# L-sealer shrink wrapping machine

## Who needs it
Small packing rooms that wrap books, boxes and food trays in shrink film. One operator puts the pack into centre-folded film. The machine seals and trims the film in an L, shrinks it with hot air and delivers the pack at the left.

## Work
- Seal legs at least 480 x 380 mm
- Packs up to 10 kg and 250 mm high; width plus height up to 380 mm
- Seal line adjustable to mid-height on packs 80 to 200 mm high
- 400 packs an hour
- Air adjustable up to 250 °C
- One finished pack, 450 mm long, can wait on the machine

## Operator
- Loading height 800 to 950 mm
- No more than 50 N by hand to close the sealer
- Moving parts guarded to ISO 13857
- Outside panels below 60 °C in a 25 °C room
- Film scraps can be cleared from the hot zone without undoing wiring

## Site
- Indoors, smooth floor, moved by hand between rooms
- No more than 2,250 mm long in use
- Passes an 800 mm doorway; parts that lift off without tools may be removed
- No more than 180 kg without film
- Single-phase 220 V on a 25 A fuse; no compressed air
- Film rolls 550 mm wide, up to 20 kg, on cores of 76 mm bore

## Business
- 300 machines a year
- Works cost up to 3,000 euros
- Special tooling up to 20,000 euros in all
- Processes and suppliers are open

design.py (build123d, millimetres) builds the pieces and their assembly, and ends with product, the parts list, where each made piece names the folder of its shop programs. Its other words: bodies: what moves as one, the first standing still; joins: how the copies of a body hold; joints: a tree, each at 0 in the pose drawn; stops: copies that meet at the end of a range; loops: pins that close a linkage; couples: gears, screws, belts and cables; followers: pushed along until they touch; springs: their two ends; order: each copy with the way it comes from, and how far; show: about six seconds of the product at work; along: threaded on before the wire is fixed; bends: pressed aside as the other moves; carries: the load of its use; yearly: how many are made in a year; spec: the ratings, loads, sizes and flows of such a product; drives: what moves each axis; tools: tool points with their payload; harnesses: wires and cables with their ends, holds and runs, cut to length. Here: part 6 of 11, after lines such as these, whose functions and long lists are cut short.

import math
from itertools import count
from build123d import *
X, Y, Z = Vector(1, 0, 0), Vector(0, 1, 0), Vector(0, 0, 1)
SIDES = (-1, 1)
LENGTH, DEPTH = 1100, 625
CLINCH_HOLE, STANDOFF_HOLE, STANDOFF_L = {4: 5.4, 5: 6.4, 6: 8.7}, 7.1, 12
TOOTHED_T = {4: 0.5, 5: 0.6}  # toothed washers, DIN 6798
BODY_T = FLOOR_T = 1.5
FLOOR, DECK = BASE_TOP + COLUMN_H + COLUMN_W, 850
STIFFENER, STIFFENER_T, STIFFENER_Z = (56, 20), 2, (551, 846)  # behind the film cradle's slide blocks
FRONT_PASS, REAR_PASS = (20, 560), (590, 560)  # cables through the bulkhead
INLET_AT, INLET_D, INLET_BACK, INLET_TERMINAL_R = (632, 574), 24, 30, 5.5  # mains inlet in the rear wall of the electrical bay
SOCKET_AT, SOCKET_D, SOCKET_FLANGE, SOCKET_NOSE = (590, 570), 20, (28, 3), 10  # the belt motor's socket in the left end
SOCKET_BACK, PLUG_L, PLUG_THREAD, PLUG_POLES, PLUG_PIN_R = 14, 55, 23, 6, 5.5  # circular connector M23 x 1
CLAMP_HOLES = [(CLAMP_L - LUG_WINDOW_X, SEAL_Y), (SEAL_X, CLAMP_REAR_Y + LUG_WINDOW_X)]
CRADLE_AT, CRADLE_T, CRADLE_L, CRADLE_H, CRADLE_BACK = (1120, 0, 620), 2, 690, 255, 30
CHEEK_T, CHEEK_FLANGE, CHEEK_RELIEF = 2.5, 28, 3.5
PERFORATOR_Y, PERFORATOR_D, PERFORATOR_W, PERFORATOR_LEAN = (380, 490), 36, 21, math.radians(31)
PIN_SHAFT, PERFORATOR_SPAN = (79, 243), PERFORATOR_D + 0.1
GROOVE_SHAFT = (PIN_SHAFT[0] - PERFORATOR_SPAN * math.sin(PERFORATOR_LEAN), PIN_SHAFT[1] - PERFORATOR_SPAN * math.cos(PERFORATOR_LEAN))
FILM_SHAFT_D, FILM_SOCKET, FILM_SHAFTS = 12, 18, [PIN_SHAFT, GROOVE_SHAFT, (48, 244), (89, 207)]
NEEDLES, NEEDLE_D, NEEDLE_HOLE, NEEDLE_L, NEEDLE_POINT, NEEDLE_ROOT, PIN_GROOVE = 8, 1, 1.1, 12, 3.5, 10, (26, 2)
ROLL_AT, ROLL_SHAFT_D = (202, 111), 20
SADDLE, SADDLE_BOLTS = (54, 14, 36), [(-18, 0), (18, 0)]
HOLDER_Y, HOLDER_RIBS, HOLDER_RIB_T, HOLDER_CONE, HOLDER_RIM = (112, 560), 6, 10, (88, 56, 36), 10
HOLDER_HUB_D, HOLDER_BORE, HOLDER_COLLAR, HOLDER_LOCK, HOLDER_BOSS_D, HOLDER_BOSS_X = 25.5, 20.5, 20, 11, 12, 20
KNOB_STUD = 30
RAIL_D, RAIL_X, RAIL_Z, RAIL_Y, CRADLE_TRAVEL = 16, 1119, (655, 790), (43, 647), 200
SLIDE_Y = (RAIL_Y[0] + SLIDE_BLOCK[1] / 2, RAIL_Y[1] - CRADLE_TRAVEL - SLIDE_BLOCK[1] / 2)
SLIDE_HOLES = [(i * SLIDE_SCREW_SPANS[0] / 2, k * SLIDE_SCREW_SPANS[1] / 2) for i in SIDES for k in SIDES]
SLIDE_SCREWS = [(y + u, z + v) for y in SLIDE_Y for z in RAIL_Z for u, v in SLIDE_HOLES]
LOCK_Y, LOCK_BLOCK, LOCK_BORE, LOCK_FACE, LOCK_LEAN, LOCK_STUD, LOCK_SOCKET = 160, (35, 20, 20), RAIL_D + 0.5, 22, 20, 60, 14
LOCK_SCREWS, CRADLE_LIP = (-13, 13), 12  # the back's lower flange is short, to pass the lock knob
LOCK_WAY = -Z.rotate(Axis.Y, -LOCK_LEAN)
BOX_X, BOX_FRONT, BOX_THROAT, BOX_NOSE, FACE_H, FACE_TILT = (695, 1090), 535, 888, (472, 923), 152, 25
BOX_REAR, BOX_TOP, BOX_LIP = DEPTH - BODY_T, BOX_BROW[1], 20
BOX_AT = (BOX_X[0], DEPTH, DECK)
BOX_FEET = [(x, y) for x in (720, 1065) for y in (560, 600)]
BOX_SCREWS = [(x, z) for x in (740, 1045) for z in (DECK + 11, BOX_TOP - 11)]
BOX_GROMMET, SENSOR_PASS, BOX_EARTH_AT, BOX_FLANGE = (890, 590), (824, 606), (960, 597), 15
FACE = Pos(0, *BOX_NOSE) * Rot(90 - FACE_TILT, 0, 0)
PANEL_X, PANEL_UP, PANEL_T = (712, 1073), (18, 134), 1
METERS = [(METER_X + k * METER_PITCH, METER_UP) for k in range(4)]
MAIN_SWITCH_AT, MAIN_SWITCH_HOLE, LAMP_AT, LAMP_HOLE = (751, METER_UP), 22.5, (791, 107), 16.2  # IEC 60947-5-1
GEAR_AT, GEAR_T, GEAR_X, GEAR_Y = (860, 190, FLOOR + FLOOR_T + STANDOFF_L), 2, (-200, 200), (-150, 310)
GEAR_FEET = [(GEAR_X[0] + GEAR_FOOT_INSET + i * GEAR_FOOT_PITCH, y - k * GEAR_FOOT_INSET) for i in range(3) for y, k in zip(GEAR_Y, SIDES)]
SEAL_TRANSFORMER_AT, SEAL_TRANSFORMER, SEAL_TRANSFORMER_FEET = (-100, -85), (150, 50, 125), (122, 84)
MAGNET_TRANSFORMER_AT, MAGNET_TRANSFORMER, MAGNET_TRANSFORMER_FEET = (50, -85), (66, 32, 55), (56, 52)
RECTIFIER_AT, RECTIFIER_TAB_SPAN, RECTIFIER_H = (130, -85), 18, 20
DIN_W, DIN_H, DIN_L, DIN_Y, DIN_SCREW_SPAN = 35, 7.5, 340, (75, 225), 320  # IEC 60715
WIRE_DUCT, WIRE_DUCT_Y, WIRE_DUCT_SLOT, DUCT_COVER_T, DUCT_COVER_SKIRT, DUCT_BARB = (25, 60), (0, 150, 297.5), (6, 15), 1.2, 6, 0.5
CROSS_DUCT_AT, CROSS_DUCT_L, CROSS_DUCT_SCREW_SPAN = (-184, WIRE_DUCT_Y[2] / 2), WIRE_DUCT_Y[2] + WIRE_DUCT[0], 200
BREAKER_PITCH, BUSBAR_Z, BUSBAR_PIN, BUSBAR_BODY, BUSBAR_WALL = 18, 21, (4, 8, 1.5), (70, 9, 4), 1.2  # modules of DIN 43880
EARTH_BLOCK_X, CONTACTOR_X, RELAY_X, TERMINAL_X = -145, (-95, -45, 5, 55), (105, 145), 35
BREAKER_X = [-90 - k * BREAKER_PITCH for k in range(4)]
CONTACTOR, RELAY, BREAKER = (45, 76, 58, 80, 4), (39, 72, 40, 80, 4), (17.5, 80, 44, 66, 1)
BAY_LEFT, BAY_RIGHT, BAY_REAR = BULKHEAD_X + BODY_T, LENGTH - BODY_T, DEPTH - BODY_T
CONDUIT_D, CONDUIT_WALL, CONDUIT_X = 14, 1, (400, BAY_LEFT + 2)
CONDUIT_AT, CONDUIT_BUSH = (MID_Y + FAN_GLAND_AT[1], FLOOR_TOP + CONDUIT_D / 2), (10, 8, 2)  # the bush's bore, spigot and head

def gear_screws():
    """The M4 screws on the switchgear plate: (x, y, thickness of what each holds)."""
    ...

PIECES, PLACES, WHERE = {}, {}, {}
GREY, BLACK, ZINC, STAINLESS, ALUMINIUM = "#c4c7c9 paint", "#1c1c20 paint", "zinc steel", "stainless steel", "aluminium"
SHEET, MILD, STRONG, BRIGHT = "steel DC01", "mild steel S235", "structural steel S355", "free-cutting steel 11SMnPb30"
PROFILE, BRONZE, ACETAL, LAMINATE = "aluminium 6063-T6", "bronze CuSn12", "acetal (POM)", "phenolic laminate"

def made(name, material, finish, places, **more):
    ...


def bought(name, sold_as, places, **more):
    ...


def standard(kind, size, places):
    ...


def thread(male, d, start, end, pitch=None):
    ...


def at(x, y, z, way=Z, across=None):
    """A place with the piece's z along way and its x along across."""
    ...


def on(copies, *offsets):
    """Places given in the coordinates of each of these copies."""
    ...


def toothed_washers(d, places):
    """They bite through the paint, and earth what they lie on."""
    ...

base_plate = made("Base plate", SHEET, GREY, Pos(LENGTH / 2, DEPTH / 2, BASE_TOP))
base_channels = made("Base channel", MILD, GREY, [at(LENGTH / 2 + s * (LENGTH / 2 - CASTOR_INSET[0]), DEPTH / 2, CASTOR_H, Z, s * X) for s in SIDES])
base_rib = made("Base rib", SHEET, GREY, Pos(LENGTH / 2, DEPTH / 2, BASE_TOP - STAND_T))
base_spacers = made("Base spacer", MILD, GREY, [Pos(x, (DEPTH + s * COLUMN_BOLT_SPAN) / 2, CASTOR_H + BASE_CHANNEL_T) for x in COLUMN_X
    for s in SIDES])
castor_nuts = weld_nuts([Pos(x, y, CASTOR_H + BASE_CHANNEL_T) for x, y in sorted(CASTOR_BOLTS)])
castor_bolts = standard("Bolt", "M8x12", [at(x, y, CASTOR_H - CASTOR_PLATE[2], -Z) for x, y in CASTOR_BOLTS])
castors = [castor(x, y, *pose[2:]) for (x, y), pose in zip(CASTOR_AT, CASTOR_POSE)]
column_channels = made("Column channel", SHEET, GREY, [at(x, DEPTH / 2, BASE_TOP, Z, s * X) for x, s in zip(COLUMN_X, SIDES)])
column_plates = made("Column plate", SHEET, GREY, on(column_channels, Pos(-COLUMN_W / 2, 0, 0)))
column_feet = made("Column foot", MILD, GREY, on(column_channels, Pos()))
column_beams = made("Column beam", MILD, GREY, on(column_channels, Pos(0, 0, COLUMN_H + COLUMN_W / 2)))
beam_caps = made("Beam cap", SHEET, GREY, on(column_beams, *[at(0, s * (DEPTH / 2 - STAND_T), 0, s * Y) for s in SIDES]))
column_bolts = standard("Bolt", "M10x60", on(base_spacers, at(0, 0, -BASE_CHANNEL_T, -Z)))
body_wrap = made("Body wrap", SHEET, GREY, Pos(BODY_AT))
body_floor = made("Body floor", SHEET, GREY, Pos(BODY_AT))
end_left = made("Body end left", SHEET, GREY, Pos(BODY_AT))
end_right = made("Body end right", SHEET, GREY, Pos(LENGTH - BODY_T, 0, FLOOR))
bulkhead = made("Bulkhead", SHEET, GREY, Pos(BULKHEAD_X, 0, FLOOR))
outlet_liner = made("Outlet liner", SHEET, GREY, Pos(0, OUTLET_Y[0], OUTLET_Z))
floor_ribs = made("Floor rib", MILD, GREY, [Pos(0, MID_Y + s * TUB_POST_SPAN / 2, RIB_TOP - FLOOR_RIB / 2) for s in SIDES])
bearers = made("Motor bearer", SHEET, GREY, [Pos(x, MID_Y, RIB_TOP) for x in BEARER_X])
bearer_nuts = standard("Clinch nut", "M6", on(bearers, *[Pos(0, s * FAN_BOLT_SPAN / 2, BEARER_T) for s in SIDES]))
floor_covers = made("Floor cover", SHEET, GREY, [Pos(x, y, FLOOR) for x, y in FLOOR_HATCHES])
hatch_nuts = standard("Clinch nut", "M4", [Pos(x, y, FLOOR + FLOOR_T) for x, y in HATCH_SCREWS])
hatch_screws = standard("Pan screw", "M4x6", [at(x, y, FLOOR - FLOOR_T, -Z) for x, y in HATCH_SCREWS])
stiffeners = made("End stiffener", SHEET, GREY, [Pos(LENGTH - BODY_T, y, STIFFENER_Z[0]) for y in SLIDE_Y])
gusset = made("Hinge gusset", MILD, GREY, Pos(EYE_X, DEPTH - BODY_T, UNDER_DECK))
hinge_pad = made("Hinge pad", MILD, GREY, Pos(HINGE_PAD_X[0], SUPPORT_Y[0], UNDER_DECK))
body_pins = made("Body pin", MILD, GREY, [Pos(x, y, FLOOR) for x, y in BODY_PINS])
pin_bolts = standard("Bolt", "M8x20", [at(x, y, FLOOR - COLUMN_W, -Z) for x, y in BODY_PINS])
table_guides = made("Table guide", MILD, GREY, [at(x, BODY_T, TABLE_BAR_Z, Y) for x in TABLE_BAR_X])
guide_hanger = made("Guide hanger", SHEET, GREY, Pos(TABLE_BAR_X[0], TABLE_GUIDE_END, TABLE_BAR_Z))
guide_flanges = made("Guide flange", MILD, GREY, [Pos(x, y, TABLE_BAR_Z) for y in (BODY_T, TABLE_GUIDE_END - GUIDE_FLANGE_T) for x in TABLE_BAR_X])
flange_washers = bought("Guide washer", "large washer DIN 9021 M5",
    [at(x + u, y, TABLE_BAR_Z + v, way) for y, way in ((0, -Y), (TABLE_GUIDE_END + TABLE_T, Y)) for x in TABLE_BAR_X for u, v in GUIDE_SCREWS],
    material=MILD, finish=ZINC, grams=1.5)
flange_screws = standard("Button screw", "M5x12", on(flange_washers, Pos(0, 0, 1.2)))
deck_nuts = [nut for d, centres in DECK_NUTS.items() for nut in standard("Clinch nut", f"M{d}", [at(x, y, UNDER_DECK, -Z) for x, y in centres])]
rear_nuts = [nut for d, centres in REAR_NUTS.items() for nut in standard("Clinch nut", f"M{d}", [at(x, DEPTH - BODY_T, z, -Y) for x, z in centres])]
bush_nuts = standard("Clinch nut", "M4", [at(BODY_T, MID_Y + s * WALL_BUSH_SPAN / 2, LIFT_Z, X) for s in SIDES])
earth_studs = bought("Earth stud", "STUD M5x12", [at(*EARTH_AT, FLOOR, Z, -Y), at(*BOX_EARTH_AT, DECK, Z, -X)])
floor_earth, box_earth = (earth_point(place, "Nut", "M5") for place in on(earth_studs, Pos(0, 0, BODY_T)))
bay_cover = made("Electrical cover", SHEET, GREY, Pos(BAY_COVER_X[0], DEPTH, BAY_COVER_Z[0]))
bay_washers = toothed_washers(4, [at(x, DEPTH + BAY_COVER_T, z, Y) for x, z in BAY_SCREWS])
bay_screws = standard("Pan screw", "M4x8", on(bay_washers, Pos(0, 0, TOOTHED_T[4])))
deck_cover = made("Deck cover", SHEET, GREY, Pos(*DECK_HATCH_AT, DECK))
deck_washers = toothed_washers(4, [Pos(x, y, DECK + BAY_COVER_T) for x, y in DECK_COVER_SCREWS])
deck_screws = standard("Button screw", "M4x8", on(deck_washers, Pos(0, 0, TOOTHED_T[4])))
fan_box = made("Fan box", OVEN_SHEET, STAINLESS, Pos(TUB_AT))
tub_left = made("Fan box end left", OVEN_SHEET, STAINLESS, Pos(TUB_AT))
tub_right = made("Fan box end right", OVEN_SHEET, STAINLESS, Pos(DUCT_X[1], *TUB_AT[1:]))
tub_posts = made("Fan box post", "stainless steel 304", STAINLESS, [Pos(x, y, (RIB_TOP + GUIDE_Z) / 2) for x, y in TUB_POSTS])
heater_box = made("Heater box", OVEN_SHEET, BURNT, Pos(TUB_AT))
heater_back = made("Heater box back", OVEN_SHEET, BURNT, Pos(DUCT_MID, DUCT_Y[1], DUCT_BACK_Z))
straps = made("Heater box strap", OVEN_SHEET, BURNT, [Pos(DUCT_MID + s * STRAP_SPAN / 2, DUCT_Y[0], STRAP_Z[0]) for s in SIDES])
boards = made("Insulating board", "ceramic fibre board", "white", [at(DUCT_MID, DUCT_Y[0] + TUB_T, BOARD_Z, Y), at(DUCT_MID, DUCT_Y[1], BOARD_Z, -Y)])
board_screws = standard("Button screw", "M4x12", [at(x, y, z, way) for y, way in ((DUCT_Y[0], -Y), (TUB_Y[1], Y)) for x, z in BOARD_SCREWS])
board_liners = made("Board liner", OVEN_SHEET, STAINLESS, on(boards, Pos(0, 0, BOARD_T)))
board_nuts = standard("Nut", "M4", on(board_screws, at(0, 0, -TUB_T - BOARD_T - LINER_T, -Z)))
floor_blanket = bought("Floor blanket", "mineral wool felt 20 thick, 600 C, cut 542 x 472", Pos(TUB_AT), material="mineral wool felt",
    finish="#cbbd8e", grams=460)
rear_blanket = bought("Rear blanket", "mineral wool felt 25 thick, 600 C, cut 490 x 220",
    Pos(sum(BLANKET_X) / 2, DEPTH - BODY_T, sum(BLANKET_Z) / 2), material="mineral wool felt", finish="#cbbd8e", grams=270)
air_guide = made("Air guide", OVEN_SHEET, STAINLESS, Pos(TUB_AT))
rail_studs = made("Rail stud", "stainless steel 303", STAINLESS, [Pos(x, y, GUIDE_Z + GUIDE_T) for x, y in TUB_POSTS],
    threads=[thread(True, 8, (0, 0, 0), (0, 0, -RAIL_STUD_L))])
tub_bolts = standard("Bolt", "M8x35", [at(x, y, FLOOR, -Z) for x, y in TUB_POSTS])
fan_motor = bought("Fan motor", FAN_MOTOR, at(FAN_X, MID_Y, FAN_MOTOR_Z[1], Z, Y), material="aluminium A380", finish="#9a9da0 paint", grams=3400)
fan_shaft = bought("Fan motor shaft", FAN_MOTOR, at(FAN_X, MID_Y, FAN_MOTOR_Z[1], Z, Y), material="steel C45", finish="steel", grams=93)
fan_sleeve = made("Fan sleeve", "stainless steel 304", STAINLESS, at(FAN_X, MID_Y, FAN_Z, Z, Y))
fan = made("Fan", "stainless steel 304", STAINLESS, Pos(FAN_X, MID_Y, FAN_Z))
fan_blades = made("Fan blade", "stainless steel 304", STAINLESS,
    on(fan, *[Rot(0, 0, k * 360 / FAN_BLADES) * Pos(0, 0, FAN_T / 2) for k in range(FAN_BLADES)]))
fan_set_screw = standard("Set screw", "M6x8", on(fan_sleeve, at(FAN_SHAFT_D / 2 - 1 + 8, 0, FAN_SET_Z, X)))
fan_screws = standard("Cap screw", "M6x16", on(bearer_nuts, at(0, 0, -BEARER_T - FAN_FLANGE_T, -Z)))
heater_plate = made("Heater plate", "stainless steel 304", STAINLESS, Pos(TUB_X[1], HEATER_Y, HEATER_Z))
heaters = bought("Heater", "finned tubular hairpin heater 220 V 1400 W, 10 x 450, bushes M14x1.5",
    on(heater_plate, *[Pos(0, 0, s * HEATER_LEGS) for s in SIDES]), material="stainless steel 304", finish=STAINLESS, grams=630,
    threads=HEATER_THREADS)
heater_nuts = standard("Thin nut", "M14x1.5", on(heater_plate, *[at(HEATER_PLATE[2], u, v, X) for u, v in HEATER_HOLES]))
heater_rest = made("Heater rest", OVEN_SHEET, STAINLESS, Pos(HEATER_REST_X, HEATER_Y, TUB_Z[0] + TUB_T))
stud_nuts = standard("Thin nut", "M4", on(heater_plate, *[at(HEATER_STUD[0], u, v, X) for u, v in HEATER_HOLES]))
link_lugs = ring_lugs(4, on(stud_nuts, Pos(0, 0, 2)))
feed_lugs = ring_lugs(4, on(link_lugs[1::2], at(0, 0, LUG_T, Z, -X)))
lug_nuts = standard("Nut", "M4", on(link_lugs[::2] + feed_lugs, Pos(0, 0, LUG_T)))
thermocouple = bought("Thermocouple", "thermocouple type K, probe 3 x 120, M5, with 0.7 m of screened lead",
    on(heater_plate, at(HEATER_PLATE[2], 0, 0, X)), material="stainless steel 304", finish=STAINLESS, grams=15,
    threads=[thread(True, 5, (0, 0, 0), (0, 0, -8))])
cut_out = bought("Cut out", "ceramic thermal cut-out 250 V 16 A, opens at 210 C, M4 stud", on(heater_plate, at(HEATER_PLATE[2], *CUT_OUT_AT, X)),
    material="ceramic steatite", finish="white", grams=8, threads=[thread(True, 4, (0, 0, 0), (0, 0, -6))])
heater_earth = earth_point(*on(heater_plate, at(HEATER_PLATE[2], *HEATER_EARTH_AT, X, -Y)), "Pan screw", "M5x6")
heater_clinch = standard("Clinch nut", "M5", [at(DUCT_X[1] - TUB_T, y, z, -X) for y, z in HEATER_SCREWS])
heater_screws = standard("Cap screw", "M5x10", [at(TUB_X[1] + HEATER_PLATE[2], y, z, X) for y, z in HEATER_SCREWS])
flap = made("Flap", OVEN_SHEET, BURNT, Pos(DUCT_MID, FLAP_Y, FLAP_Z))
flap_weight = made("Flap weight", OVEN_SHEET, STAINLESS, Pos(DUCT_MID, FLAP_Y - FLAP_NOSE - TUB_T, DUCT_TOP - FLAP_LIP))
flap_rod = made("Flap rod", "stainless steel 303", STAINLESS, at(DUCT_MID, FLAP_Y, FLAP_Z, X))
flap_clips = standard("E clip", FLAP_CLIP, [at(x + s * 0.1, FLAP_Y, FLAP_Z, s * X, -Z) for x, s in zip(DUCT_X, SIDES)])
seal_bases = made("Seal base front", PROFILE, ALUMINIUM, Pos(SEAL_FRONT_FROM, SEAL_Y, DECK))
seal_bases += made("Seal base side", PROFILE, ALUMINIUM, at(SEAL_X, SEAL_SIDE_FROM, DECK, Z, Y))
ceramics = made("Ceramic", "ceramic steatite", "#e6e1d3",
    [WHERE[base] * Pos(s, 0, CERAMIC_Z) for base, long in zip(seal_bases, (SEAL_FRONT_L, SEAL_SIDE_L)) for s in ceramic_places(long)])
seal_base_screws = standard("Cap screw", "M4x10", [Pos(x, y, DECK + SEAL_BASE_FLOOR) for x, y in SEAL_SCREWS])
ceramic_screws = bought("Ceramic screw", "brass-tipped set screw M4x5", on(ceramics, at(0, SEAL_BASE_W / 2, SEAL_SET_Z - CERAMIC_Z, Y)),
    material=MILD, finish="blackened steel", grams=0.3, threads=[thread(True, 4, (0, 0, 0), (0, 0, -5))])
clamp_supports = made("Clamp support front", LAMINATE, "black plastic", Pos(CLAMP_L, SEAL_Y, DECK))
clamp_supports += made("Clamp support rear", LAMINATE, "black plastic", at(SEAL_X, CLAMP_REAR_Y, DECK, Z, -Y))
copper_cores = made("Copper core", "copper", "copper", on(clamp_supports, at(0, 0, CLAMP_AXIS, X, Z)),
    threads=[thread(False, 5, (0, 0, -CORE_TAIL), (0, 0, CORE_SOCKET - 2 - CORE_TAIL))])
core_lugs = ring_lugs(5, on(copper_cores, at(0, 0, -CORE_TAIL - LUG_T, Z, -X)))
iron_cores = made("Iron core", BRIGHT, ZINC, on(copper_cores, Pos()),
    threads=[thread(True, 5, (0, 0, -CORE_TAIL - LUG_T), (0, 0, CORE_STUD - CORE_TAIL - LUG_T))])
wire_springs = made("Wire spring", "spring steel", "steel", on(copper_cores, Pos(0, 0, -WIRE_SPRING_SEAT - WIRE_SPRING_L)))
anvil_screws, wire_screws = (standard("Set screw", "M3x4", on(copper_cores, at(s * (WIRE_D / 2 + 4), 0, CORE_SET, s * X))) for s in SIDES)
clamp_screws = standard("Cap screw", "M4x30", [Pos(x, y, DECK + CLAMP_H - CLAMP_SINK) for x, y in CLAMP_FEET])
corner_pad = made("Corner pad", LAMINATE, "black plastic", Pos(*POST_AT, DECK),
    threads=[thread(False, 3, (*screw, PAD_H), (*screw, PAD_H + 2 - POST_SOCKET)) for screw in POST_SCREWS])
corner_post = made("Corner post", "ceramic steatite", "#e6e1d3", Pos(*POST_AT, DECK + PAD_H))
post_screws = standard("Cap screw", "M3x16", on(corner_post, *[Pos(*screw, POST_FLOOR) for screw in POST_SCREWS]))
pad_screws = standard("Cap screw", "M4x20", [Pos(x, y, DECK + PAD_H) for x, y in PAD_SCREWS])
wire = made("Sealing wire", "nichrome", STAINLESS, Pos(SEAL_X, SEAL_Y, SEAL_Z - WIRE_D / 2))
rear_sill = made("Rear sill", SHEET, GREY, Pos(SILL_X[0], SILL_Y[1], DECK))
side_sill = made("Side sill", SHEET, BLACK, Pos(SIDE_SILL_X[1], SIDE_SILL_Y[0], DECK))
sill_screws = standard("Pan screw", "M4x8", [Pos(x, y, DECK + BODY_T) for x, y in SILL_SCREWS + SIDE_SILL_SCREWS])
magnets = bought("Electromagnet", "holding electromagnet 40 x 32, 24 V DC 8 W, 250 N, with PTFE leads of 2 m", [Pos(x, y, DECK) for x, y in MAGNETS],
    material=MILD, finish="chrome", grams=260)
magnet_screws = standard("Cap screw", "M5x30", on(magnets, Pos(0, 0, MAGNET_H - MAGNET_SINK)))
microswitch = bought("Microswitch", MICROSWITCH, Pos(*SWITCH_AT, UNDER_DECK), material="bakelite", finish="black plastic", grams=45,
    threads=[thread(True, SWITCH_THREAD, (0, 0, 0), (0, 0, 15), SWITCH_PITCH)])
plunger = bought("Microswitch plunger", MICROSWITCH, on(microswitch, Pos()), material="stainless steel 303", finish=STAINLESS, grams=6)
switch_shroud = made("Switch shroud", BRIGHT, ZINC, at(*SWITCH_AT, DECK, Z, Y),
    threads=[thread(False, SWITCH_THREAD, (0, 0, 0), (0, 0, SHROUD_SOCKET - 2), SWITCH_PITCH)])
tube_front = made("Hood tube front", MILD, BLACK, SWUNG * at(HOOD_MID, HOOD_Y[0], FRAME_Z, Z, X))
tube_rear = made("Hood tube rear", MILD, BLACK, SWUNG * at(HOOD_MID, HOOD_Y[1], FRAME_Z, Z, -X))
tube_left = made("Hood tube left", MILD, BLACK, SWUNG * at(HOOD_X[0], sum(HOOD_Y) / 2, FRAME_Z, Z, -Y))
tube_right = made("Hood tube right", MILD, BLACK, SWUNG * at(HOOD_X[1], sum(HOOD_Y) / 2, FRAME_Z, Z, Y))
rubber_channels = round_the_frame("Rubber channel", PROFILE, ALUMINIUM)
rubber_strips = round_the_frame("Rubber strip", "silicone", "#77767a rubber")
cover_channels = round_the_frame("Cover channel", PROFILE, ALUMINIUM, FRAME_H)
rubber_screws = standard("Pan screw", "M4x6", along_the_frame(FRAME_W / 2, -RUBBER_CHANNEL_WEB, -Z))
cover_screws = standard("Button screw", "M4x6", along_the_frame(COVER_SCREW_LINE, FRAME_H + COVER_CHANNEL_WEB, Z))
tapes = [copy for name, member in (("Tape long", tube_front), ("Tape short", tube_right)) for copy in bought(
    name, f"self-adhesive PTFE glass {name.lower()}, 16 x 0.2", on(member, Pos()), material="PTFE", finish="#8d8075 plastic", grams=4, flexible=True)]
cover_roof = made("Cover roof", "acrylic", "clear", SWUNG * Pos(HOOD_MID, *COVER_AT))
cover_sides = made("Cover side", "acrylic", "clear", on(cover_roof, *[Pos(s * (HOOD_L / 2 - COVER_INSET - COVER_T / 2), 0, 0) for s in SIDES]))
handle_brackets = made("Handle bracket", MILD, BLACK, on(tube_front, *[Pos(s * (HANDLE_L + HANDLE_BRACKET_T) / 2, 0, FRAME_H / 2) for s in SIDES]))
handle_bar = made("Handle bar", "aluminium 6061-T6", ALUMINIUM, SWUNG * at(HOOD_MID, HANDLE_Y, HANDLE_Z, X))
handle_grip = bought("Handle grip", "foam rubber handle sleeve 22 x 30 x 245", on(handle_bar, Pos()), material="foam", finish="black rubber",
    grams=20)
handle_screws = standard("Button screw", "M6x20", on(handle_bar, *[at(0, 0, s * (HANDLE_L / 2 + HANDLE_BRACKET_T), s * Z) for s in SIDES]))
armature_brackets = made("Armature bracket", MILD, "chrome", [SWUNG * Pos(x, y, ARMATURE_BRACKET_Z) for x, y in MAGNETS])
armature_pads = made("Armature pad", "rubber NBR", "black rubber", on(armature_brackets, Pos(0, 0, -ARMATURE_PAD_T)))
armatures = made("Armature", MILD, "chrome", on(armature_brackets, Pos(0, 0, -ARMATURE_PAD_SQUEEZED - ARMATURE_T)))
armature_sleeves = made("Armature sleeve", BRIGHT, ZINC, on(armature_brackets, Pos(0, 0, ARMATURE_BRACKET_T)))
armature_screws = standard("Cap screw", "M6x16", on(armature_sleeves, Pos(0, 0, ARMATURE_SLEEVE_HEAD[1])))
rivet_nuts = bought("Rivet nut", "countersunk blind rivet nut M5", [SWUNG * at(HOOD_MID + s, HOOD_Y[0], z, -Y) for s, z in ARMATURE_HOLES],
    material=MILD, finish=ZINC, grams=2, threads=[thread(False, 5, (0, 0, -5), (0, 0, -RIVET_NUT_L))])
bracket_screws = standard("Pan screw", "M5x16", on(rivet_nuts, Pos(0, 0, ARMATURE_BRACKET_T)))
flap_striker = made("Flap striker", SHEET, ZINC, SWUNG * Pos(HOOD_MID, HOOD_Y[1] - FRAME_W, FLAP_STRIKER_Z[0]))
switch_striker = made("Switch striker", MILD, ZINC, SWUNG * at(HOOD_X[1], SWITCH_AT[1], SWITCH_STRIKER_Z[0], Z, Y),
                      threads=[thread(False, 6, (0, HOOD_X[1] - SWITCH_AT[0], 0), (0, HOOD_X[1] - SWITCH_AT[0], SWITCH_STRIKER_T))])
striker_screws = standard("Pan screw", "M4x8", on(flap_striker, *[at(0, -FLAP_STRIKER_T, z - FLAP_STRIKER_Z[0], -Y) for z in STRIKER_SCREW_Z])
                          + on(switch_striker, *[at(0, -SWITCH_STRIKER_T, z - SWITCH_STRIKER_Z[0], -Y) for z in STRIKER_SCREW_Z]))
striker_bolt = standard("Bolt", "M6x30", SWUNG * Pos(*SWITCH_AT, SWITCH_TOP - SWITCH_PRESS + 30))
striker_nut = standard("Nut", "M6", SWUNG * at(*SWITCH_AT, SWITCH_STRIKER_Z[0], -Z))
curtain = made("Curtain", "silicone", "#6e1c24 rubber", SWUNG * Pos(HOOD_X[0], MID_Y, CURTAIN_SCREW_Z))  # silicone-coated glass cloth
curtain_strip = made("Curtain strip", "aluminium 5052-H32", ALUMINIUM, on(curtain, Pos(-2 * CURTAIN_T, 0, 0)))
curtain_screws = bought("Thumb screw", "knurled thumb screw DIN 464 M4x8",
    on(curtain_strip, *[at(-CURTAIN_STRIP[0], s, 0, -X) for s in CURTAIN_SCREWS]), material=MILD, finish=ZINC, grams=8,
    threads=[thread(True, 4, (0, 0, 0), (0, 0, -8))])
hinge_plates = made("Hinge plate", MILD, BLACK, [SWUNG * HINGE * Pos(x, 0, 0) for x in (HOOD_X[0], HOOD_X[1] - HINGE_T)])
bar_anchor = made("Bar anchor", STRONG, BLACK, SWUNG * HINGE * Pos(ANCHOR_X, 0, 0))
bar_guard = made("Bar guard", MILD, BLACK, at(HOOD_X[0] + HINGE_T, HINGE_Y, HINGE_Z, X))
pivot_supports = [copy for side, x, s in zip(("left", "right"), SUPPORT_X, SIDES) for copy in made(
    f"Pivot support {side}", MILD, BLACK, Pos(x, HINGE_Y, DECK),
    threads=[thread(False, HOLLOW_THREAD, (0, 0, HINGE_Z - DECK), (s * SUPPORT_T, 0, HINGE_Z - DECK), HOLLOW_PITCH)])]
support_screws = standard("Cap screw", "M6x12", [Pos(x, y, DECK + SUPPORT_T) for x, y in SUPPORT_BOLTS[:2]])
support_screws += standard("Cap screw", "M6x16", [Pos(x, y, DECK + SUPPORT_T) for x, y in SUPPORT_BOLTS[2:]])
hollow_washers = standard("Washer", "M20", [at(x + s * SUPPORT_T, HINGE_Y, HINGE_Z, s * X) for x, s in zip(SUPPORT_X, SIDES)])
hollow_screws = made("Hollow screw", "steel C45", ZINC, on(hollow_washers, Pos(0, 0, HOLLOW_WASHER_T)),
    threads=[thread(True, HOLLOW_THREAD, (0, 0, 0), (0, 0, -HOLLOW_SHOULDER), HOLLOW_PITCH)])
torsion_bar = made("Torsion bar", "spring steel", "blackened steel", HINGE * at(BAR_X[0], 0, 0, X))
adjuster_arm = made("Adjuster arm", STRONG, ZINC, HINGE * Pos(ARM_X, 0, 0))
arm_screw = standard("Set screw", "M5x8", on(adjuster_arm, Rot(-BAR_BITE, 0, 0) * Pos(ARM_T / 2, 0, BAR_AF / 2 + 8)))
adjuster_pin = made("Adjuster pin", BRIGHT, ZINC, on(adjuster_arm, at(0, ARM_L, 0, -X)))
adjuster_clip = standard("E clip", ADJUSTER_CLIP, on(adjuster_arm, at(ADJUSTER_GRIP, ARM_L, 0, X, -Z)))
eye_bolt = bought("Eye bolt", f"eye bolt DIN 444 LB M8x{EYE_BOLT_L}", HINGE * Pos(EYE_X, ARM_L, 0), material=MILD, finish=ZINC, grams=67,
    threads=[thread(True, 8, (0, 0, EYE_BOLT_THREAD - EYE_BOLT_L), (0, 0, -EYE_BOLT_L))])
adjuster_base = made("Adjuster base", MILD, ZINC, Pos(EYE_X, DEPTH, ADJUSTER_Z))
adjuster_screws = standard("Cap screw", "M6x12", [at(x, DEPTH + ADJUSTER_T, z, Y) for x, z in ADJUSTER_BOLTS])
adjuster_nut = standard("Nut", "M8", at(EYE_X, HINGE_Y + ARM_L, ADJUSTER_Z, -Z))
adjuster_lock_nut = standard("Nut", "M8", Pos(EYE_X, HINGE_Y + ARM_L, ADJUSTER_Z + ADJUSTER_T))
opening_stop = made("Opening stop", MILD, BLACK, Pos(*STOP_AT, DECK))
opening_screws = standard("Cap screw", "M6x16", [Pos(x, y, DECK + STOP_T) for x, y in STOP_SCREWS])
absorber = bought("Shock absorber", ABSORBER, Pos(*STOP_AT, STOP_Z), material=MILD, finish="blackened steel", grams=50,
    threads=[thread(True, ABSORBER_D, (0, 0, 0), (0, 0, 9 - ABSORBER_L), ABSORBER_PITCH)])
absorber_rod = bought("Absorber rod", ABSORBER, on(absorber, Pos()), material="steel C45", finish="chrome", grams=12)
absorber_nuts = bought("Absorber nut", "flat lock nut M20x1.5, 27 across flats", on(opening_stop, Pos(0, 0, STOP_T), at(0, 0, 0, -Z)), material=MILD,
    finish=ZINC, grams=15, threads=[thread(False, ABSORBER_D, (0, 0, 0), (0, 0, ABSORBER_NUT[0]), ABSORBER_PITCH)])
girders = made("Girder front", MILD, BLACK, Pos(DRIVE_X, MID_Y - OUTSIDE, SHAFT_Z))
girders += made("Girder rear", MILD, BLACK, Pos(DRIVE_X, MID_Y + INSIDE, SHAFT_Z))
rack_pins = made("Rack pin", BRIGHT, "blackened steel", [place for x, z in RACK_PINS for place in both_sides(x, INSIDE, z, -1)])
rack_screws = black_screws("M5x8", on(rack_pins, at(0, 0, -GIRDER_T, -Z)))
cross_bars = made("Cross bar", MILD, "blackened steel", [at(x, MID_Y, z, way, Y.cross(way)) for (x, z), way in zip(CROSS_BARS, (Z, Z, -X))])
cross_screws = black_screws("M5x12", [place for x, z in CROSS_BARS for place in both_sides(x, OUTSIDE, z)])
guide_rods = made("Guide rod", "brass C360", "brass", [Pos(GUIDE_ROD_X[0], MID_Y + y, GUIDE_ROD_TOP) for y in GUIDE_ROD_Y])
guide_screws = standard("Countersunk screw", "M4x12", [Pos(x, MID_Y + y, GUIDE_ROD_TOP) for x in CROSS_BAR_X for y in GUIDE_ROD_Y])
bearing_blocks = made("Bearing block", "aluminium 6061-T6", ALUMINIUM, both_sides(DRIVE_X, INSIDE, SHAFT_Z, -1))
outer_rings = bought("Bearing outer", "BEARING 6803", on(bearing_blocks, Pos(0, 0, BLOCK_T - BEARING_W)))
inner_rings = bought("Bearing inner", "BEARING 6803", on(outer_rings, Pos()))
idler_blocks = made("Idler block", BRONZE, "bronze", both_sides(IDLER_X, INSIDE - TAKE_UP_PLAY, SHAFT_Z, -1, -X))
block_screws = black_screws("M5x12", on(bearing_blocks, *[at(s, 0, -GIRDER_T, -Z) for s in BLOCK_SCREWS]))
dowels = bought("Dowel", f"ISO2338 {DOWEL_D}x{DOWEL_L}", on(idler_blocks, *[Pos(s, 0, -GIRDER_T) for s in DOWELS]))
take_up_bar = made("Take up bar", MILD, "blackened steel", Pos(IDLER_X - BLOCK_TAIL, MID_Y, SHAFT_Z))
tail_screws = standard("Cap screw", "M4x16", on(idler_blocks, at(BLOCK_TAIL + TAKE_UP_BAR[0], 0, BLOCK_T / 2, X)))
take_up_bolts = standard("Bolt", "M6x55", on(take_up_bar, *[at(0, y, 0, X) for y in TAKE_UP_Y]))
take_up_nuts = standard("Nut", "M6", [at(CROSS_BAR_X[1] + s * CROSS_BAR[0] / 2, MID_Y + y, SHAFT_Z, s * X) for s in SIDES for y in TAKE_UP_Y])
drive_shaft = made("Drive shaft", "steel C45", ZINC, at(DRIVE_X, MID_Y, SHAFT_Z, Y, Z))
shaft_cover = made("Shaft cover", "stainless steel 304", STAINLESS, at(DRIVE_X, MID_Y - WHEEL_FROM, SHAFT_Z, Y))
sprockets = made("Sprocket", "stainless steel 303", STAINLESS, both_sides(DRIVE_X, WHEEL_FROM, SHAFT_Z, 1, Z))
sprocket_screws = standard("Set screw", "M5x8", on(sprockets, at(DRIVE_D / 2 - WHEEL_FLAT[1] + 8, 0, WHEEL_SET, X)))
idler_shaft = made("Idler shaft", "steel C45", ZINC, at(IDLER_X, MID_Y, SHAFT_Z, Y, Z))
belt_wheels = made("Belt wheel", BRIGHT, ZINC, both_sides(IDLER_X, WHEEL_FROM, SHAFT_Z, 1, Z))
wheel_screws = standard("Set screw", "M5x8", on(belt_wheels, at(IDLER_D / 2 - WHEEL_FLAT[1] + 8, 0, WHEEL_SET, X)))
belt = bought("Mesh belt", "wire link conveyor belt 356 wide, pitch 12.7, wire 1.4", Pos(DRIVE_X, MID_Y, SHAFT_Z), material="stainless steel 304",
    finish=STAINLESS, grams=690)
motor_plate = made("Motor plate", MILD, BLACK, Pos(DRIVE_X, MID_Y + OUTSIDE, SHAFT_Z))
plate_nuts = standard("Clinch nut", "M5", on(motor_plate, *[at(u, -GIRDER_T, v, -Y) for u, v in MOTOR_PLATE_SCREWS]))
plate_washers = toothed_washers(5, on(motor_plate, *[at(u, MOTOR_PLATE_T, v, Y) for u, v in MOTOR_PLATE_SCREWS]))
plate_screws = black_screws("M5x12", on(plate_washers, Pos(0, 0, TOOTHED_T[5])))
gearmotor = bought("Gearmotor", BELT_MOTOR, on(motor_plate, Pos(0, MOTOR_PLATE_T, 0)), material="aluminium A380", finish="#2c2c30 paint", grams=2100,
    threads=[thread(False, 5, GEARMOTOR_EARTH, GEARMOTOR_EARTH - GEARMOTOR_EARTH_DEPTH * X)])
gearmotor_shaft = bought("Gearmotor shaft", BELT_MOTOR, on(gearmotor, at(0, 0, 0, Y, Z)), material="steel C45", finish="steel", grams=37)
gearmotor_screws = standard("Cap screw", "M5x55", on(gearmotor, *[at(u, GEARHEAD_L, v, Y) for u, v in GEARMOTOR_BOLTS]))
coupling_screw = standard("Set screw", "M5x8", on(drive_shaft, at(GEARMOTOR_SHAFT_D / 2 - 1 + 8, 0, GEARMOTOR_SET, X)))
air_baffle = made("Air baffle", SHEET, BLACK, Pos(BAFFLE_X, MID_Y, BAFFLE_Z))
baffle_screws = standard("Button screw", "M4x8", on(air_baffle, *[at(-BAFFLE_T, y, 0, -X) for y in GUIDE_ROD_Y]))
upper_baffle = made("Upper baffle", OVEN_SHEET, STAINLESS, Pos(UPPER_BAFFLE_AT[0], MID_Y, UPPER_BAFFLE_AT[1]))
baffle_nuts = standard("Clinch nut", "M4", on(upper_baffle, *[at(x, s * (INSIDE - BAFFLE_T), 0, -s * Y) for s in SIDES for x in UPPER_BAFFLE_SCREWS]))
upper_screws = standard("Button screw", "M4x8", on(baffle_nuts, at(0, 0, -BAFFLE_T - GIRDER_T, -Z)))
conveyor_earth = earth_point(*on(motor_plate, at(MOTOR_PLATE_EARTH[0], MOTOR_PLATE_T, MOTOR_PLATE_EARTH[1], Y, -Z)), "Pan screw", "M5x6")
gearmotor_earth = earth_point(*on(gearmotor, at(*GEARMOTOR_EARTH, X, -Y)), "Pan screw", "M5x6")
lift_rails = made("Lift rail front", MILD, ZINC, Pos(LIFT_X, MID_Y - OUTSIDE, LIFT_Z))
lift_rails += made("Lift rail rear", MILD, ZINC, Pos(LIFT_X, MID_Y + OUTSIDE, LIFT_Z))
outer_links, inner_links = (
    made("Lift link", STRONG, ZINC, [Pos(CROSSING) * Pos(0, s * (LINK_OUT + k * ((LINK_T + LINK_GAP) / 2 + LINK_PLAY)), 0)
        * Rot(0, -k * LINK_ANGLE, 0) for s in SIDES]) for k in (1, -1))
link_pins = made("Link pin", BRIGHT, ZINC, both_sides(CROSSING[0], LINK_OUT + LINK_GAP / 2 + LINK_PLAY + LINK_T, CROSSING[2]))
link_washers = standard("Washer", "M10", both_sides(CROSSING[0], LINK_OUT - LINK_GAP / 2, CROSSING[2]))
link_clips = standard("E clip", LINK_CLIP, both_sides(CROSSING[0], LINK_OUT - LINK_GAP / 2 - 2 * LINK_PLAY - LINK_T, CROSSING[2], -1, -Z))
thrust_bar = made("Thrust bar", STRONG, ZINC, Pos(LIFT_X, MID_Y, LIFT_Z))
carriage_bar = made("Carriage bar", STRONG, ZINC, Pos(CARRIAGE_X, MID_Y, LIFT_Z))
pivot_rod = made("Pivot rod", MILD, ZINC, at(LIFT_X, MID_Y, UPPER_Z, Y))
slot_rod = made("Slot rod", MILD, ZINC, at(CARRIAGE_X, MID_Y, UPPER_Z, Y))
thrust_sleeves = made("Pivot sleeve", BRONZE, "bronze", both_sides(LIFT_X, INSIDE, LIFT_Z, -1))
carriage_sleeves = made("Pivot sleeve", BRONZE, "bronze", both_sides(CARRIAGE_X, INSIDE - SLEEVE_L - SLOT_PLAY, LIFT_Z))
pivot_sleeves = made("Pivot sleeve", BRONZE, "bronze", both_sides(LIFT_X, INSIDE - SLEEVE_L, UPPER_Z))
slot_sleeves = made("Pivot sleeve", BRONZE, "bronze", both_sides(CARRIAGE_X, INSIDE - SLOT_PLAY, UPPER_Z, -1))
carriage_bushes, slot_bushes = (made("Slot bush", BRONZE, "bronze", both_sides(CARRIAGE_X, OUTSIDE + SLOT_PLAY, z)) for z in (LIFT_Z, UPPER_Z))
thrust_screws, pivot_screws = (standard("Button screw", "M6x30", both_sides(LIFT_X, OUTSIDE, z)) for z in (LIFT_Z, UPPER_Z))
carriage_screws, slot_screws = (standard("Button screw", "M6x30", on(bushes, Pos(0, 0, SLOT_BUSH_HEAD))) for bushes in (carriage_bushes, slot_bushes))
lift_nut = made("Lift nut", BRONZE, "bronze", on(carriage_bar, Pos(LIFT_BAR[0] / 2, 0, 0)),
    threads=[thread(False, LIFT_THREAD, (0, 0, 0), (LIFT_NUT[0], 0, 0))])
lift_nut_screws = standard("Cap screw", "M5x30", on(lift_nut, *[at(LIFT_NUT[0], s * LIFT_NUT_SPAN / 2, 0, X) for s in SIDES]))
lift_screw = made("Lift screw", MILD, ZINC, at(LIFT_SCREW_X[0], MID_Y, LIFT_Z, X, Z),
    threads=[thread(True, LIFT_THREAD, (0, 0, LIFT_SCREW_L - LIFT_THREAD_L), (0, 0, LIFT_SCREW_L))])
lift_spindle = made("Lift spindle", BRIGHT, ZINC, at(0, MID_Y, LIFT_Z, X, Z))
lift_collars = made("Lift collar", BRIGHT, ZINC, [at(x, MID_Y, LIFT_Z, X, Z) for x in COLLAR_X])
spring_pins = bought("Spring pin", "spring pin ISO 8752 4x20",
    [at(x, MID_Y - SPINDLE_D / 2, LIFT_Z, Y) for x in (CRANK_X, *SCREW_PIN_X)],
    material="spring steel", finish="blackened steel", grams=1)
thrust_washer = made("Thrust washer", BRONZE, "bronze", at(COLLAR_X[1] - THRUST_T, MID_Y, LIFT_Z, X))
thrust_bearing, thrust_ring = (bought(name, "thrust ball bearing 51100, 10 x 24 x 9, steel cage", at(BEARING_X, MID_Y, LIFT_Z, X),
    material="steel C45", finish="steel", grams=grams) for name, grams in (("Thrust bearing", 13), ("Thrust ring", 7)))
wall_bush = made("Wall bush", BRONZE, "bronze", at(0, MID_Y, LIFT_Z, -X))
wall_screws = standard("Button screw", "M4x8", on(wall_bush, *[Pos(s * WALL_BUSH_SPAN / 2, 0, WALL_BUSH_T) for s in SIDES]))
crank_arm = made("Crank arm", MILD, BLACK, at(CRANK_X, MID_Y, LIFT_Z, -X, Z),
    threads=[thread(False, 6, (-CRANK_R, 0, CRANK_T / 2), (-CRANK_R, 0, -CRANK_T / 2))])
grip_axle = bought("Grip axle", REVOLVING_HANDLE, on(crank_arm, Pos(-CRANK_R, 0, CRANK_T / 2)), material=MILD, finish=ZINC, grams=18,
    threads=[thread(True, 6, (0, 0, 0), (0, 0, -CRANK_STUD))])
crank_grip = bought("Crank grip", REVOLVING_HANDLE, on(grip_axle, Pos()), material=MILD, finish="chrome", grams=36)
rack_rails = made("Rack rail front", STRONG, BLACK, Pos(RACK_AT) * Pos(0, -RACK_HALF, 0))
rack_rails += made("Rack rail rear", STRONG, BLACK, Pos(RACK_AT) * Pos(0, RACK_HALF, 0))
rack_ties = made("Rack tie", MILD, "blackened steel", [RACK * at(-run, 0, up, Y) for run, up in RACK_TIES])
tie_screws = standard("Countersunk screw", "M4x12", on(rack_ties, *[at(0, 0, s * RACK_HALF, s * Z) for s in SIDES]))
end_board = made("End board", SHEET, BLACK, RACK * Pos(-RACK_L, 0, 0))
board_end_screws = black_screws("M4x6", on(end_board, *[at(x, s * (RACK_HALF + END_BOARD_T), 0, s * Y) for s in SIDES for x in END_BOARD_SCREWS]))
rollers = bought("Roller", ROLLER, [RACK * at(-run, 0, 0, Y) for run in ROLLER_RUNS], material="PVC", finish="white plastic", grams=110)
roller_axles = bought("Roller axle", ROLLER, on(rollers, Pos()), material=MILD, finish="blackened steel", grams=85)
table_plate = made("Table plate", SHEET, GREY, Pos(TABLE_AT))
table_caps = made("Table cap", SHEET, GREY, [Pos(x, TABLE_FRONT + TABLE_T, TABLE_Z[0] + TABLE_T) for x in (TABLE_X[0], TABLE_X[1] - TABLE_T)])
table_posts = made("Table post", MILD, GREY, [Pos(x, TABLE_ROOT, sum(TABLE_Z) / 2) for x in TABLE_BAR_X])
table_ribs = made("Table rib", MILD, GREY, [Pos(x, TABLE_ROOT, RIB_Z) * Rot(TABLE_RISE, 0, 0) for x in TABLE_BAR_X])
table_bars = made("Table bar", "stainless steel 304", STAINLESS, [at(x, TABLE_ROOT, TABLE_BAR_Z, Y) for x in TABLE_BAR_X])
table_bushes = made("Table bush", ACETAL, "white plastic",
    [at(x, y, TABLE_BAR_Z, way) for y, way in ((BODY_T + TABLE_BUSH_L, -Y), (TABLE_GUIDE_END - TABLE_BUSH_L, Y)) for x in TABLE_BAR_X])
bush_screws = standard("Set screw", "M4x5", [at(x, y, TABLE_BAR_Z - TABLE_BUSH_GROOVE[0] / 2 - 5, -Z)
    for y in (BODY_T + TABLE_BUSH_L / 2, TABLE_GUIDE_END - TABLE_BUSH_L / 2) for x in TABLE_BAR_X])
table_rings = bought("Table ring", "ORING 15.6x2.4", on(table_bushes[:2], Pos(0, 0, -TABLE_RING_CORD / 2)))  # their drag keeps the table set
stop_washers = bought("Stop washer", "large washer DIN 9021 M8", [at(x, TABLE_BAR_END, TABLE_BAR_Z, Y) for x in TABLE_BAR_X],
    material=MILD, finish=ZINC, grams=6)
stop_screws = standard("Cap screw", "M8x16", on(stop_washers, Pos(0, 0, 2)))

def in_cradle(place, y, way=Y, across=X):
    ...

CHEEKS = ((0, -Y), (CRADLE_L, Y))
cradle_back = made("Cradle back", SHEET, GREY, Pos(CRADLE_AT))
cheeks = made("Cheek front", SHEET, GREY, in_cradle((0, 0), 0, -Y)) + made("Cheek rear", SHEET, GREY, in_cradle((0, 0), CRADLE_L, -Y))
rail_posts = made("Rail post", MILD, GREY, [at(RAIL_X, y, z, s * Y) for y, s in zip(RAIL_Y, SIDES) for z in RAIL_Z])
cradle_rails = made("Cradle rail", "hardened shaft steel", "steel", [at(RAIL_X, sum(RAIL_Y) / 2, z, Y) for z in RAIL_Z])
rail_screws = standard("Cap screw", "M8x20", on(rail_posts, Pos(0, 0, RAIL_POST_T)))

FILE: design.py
slide_blocks = bought("Slide block", "linear ball bush unit SC16UU", [Pos(LENGTH, y, z) for y in SLIDE_Y for z in RAIL_Z],
    material="aluminium 6061-T6", finish=ALUMINIUM, grams=190, threads=[thread(False, 5, (0, u, v), (12, u, v)) for u, v in SLIDE_HOLES])
slide_screws = standard("Button screw", "M5x12", [at(LENGTH - BODY_T - STIFFENER_T, y, z, -X) for y, z in SLIDE_SCREWS])
lock_block = made("Lock block", ACETAL, "black plastic", Pos(RAIL_X, LOCK_Y, RAIL_Z[0]))
lock_screws = standard("Button screw", "M5x12", [at(LENGTH - BODY_T, LOCK_Y, RAIL_Z[0] + z, -X) for z in LOCK_SCREWS])
film_shafts = made("Film shaft", MILD, "chrome", [in_cradle(place, CRADLE_L / 2) for place in FILM_SHAFTS])
film_screws = standard("Cap screw", "M5x16", [in_cradle(place, y, way) for y, way in CHEEKS for place in FILM_SHAFTS])
pin_wheels = made("Pin wheel", "PA6 cast", "black plastic", [in_cradle(PIN_SHAFT, y) for y in PERFORATOR_Y])
needles = bought("Needle", "hardened steel pin with a ground point, 1 x 12",
    on(pin_wheels, *[Rot(0, 0, (k + 0.5) * 360 / NEEDLES) * at(NEEDLE_ROOT, 0, 0, X) for k in range(NEEDLES)]), material="spring steel",
    finish="steel", grams=0.07)
wheel_needles = needles[:NEEDLES], needles[NEEDLES:]
grooved_wheels = made("Grooved wheel", ACETAL, "black plastic", [in_cradle(GROOVE_SHAFT, y) for y in PERFORATOR_Y])
wheel_rings = bought("Wheel ring", "ORING 11.5x3", on(pin_wheels + grooved_wheels, *[Pos(0, 0, s * (PERFORATOR_W / 2 + 1.6)) for s in SIDES]))
saddles = made("Saddle", ACETAL, "black plastic", [in_cradle(ROLL_AT, y - way.Y * (CHEEK_T + SADDLE[1] / 2), Z) for y, way in CHEEKS])
saddle_bolts = standard("Bolt", "M6x16", [in_cradle((ROLL_AT[0] + u, ROLL_AT[1] + v), y, way) for y, way in CHEEKS for u, v in SADDLE_BOLTS])
roll_shaft = made("Roll shaft", MILD, ZINC, in_cradle(ROLL_AT, CRADLE_L / 2))
core_holders = made("Core holder", "PA6", "black plastic", [in_cradle(ROLL_AT, y, -s * Y, Z) for y, s in zip(HOLDER_Y, SIDES)])
holder_inserts = bought("Insert", "INSERT M6x8", on(core_holders, at(-HOLDER_BOSS_X, 0, -HOLDER_LOCK, -X)))


def lock_knobs(name, stud, places):
    return bought(name, f"star knob 26 with steel stud M6x{stud}", places, material=MILD, finish="black plastic", grams=8 + stud / 5,
        threads=[thread(True, 6, (0, 0, stud), (0, 0, 0))])


holder_knobs = lock_knobs("Lock knob", KNOB_STUD, on(core_holders, at(-ROLL_SHAFT_D / 2, 0, -HOLDER_LOCK, -X)))
cradle_knob = lock_knobs("Cradle knob", LOCK_STUD, on(lock_block, at(*LOCK_WAY * RAIL_D / 2, LOCK_WAY, Y)))


# Control box and switchgear
def on_face(centres, height):
    return [FACE * Pos(x, up, height) for x, up in centres]


def on_gear(x, y, z=0):
    return Pos(GEAR_AT) * Pos(x, y, z)


def on_rail(k, x):
    return on_gear(x, DIN_Y[k], DIN_H)


def electrical(name, sold_as, places, finish, grams, **more):
    return bought(name, sold_as, places, material="PA6 V0", finish=f"{finish} plastic", grams=grams, **more)


control_shell = made("Control shell", SHEET, GREY, Pos(BOX_AT))
control_sides = made("Control side", SHEET, GREY, [Pos(x, DEPTH, DECK) for x in (BOX_X[0], BOX_X[1] - BODY_T)])
control_floor = made("Control floor", SHEET, GREY, Pos(BOX_AT))
control_back = made("Control back", SHEET, GREY, Pos(BOX_AT))
control_nuts = standard("Clinch nut", "M4", [at(x, BOX_REAR - BODY_T, z, -Y) for x, z in BOX_SCREWS])
control_washers = toothed_washers(4, [at(x, DEPTH, z, Y) for x, z in BOX_SCREWS])
control_screws = standard("Pan screw", "M4x8", on(control_washers, Pos(0, 0, TOOTHED_T[4])))
control_feet = standard("Cap screw", "M5x10", [Pos(x, y, DECK + BODY_T) for x, y in BOX_FEET])
control_panel = made("Control panel", "PC", "#eceef0 plastic", on_face([(PANEL_X[0], PANEL_UP[0])], 0))  # an overlay on the earthed steel
CONTROLLER = "dial temperature controller 48 x 48, type K, 0 to 400 C, 220 V"
TIMERS = {
    "Seal timer": "dial interval timer 48 x 48, 0.1 to 1.5 s, 220 V 5 A",
    "Timer": "dial interval timer 48 x 48, 0 to 10 s, 220 V 5 A",
    "Belt timer": "dial timer 48 x 48, one interval when its start signal ends, 0 to 10 s, 220 V 5 A",
}
instruments = electrical("Temperature controller", CONTROLLER, on_face(METERS[:1], PANEL_T), "#f2f2f2", 150)
dials = electrical("Temperature dial", CONTROLLER, on(instruments, Pos()), "white", 5)
for (timer, sold_as), place in zip(TIMERS.items(), on_face(METERS[1:], PANEL_T)):
    instruments += electrical(timer, sold_as, place, "#d9dad4", 110)
    dials += electrical(f"{timer} dial", sold_as, place, "#e8e8e4", 5)
instrument_clips = electrical("Instrument clip", "panel clip for 48 x 48 instruments", on_face(METERS, -BODY_T), "black", 8)
MAIN_SWITCH = "rotary main switch, two poles, 250 V 25 A, 22 hole"
main_switch = electrical("Main switch", MAIN_SWITCH, on_face([MAIN_SWITCH_AT], PANEL_T), "#55565e", 40,
    threads=[thread(True, 22, (0, 0, -2), (0, 0, -14), 1)])
switch_knob = electrical("Main switch knob", MAIN_SWITCH, on(main_switch, Pos()), "black", 10)
switch_block = electrical("Switch block", "contact block for the main switch, two poles, 250 V 25 A", on_face([MAIN_SWITCH_AT], -BODY_T), "black",
    90, threads=[thread(False, 22, (0, 0, 0), (0, 0, -13), 1)])
lamp = electrical("Lamp", "pilot lamp 220 V 0.5 W, red, 16 hole, with leads", on_face([LAMP_AT], PANEL_T), "#b3202c", 12,
    threads=[thread(True, 16, (0, 0, 0), (0, 0, -16), 1)])
lamp_nut = standard("Thin nut", "M16x1", FACE * at(*LAMP_AT, -BODY_T, -Z, Y))
gear_plate = made("Gear plate", "galvanised steel DX51D", ZINC, Pos(GEAR_AT))
standoffs = bought("Standoff", f"STANDOFF M5x{STANDOFF_L}", on(gear_plate, *[at(x, y, 0, -Z) for x, y in GEAR_FEET]))
gear_feet = standard("Cap screw", "M5x10", on(standoffs, Pos(0, 0, STANDOFF_L + FLOOR_T)))
gear_plate_screws = standard("Pan screw", "M4x8", [on_gear(*screw) for screw in gear_screws()])
seal_transformer = bought("Seal transformer",
    "isolating transformer 220 V to 54 V, tapped at 36 V, EI 150 x 50, 630 VA on either, 1400 VA at 20% duty, with thermal fuse",
    on_gear(*SEAL_TRANSFORMER_AT), material=MILD, finish="#3a3a3c paint", grams=7700)
magnet_transformer = bought("Magnet transformer", "isolating transformer 220 V to 24 V, 30 VA, with thermal fuse", on_gear(*MAGNET_TRANSFORMER_AT),
    material=MILD, finish="#3a3a3c paint", grams=950)
rectifier = electrical("Rectifier", "bridge rectifier 400 V 10 A", on_gear(*RECTIFIER_AT), "black", 20)
din_rails = bought("Din rail", "mounting rail 35 x 7.5 x 340, IEC 60715", [on_gear(0, y) for y in DIN_Y], material="galvanised steel DX51D",
    finish=ZINC, grams=120)
wiring_ducts = electrical("Wiring duct", "slotted wiring duct 25 x 60 x 340", [on_gear(0, y) for y in WIRE_DUCT_Y], "grey", 75)
duct_covers = electrical("Duct cover", "snap-on cover for wiring duct, 25 x 340", on(wiring_ducts, Pos(0, 0, WIRE_DUCT[1])), "grey", 20)
cross_duct = electrical("Cross duct", f"slotted wiring duct 25 x 60 x {CROSS_DUCT_L}", on_gear(*CROSS_DUCT_AT) * Rot(0, 0, 90), "grey", 60)
cross_cover = electrical("Cross duct cover", f"snap-on cover for wiring duct, 25 x {CROSS_DUCT_L}", on(cross_duct, Pos(0, 0, WIRE_DUCT[1])),
    "grey", 19)
contactors = electrical("Contactor", "contactor 18 A, coil 220 V", [on_rail(0, x) for x in CONTACTOR_X], "dark grey", 340)
relays = electrical("Delay relay", "on-delay relay 1 s, 220 V 5 A, with rail socket", on_rail(0, RELAY_X[0]), "#d9dad4", 110)
relays += electrical("Relay", "intermediate relay 220 V 5 A, with rail socket", on_rail(0, RELAY_X[1]), "#c9a86a", 90)
breakers = [copy for x, amps, curve in zip(BREAKER_X, (16, 6, 2, 2), "CDCC")
    for copy in electrical(f"Breaker {amps} A", f"circuit breaker 230 V {amps} A, curve {curve}", on_rail(1, x), "white", 100)]
BUSBAR = "insulated comb busbar, one pole, 4 pins at 18, 10 mm2, 63 A"
busbar = bought("Busbar", BUSBAR, on_rail(1, sum(BREAKER_X) / len(BREAKER_X)) * Pos(0, BREAKER[1] / 2, BUSBAR_Z), material="copper",
    finish="copper", grams=8)

busbar_cover = electrical("Busbar cover", BUSBAR, WHERE[busbar[0]], "white", 2)
terminals = electrical("Terminal block", "terminal block, 20 ways, 6 mm2, 32 A, with bridges and earth terminals", on_rail(1, TERMINAL_X),
    "grey", 260)
terminals += electrical("Earth terminal", "earth terminal block, 4 ways, for mounting rail", on_rail(0, EARTH_BLOCK_X), "#8fb52a", 70)
inlet = electrical("Mains inlet", "panel-mounted mains plug 250 V 32 A, L N PE, M24", at(INLET_AT[0], DEPTH, INLET_AT[1], Y), "black", 50,
    threads=[thread(True, INLET_D, (0, 0, 0), (0, 0, -16), 1.5)])
inlet_nut = standard("Thin nut", "M24x1.5", on(inlet, at(0, 0, -BODY_T, -Z)))
motor_socket = electrical("Motor socket", "M23 panel connector 250 V 10 A, female, 6 poles, solder cups, M20 mount", at(0, *SOCKET_AT, -X),
    "black", 15, threads=[thread(True, SOCKET_D, (0, 0, 0), (0, 0, -SOCKET_BACK), 1.5),
        thread(True, PLUG_THREAD, (0, 0, SOCKET_FLANGE[1]), (0, 0, SOCKET_FLANGE[1] + SOCKET_NOSE), 1)])
socket_nut = electrical("Socket nut", "lock nut M20x1.5", on(motor_socket, at(0, 0, -BODY_T, -Z)), "black", 3,
    threads=[thread(False, SOCKET_D, (0, 0, 0), (0, 0, 6), 1.5)])
motor_plug = electrical("Motor plug", "M23 cable connector 250 V 10 A, male, 6 poles, leading earth, with cord grip and coupling ring",
    on(motor_socket, Pos(0, 0, SOCKET_FLANGE[1])), "black", 30, threads=[thread(False, PLUG_THREAD, (0, 0, 0), (0, 0, SOCKET_NOSE + 1), 1)])
grommets = bought("Grommet", "rubber grommet for a 25 hole", Pos(*BOX_GROMMET, DECK), material="silicone", finish="black rubber", grams=2)
lead_grommets = bought("Lead grommet", "rubber grommet for a 10 hole", Pos(*SENSOR_PASS, DECK), material="silicone", finish="black rubber", grams=1)
clamp_grommets = bought("Clamp grommet", "rubber grommet for a 16 hole", [Pos(x, y, DECK) for x, y in CLAMP_HOLES]
    + [at(BAY_LEFT, y, z, X) for y, z in (FRONT_PASS, REAR_PASS)], material="silicone", finish="black rubber", grams=1)

# Cable ways
fan_conduit = made("Fan conduit", MILD, GREY, at(CONDUIT_X[0], *CONDUIT_AT, X))
conduit_bushes = bought("Conduit bush", "push-in silicone end bush for tube 14 x 1", [at(x, *CONDUIT_AT, s * X) for x, s in zip(CONDUIT_X, SIDES)],
    material="silicone", finish="black rubber", grams=0.4)
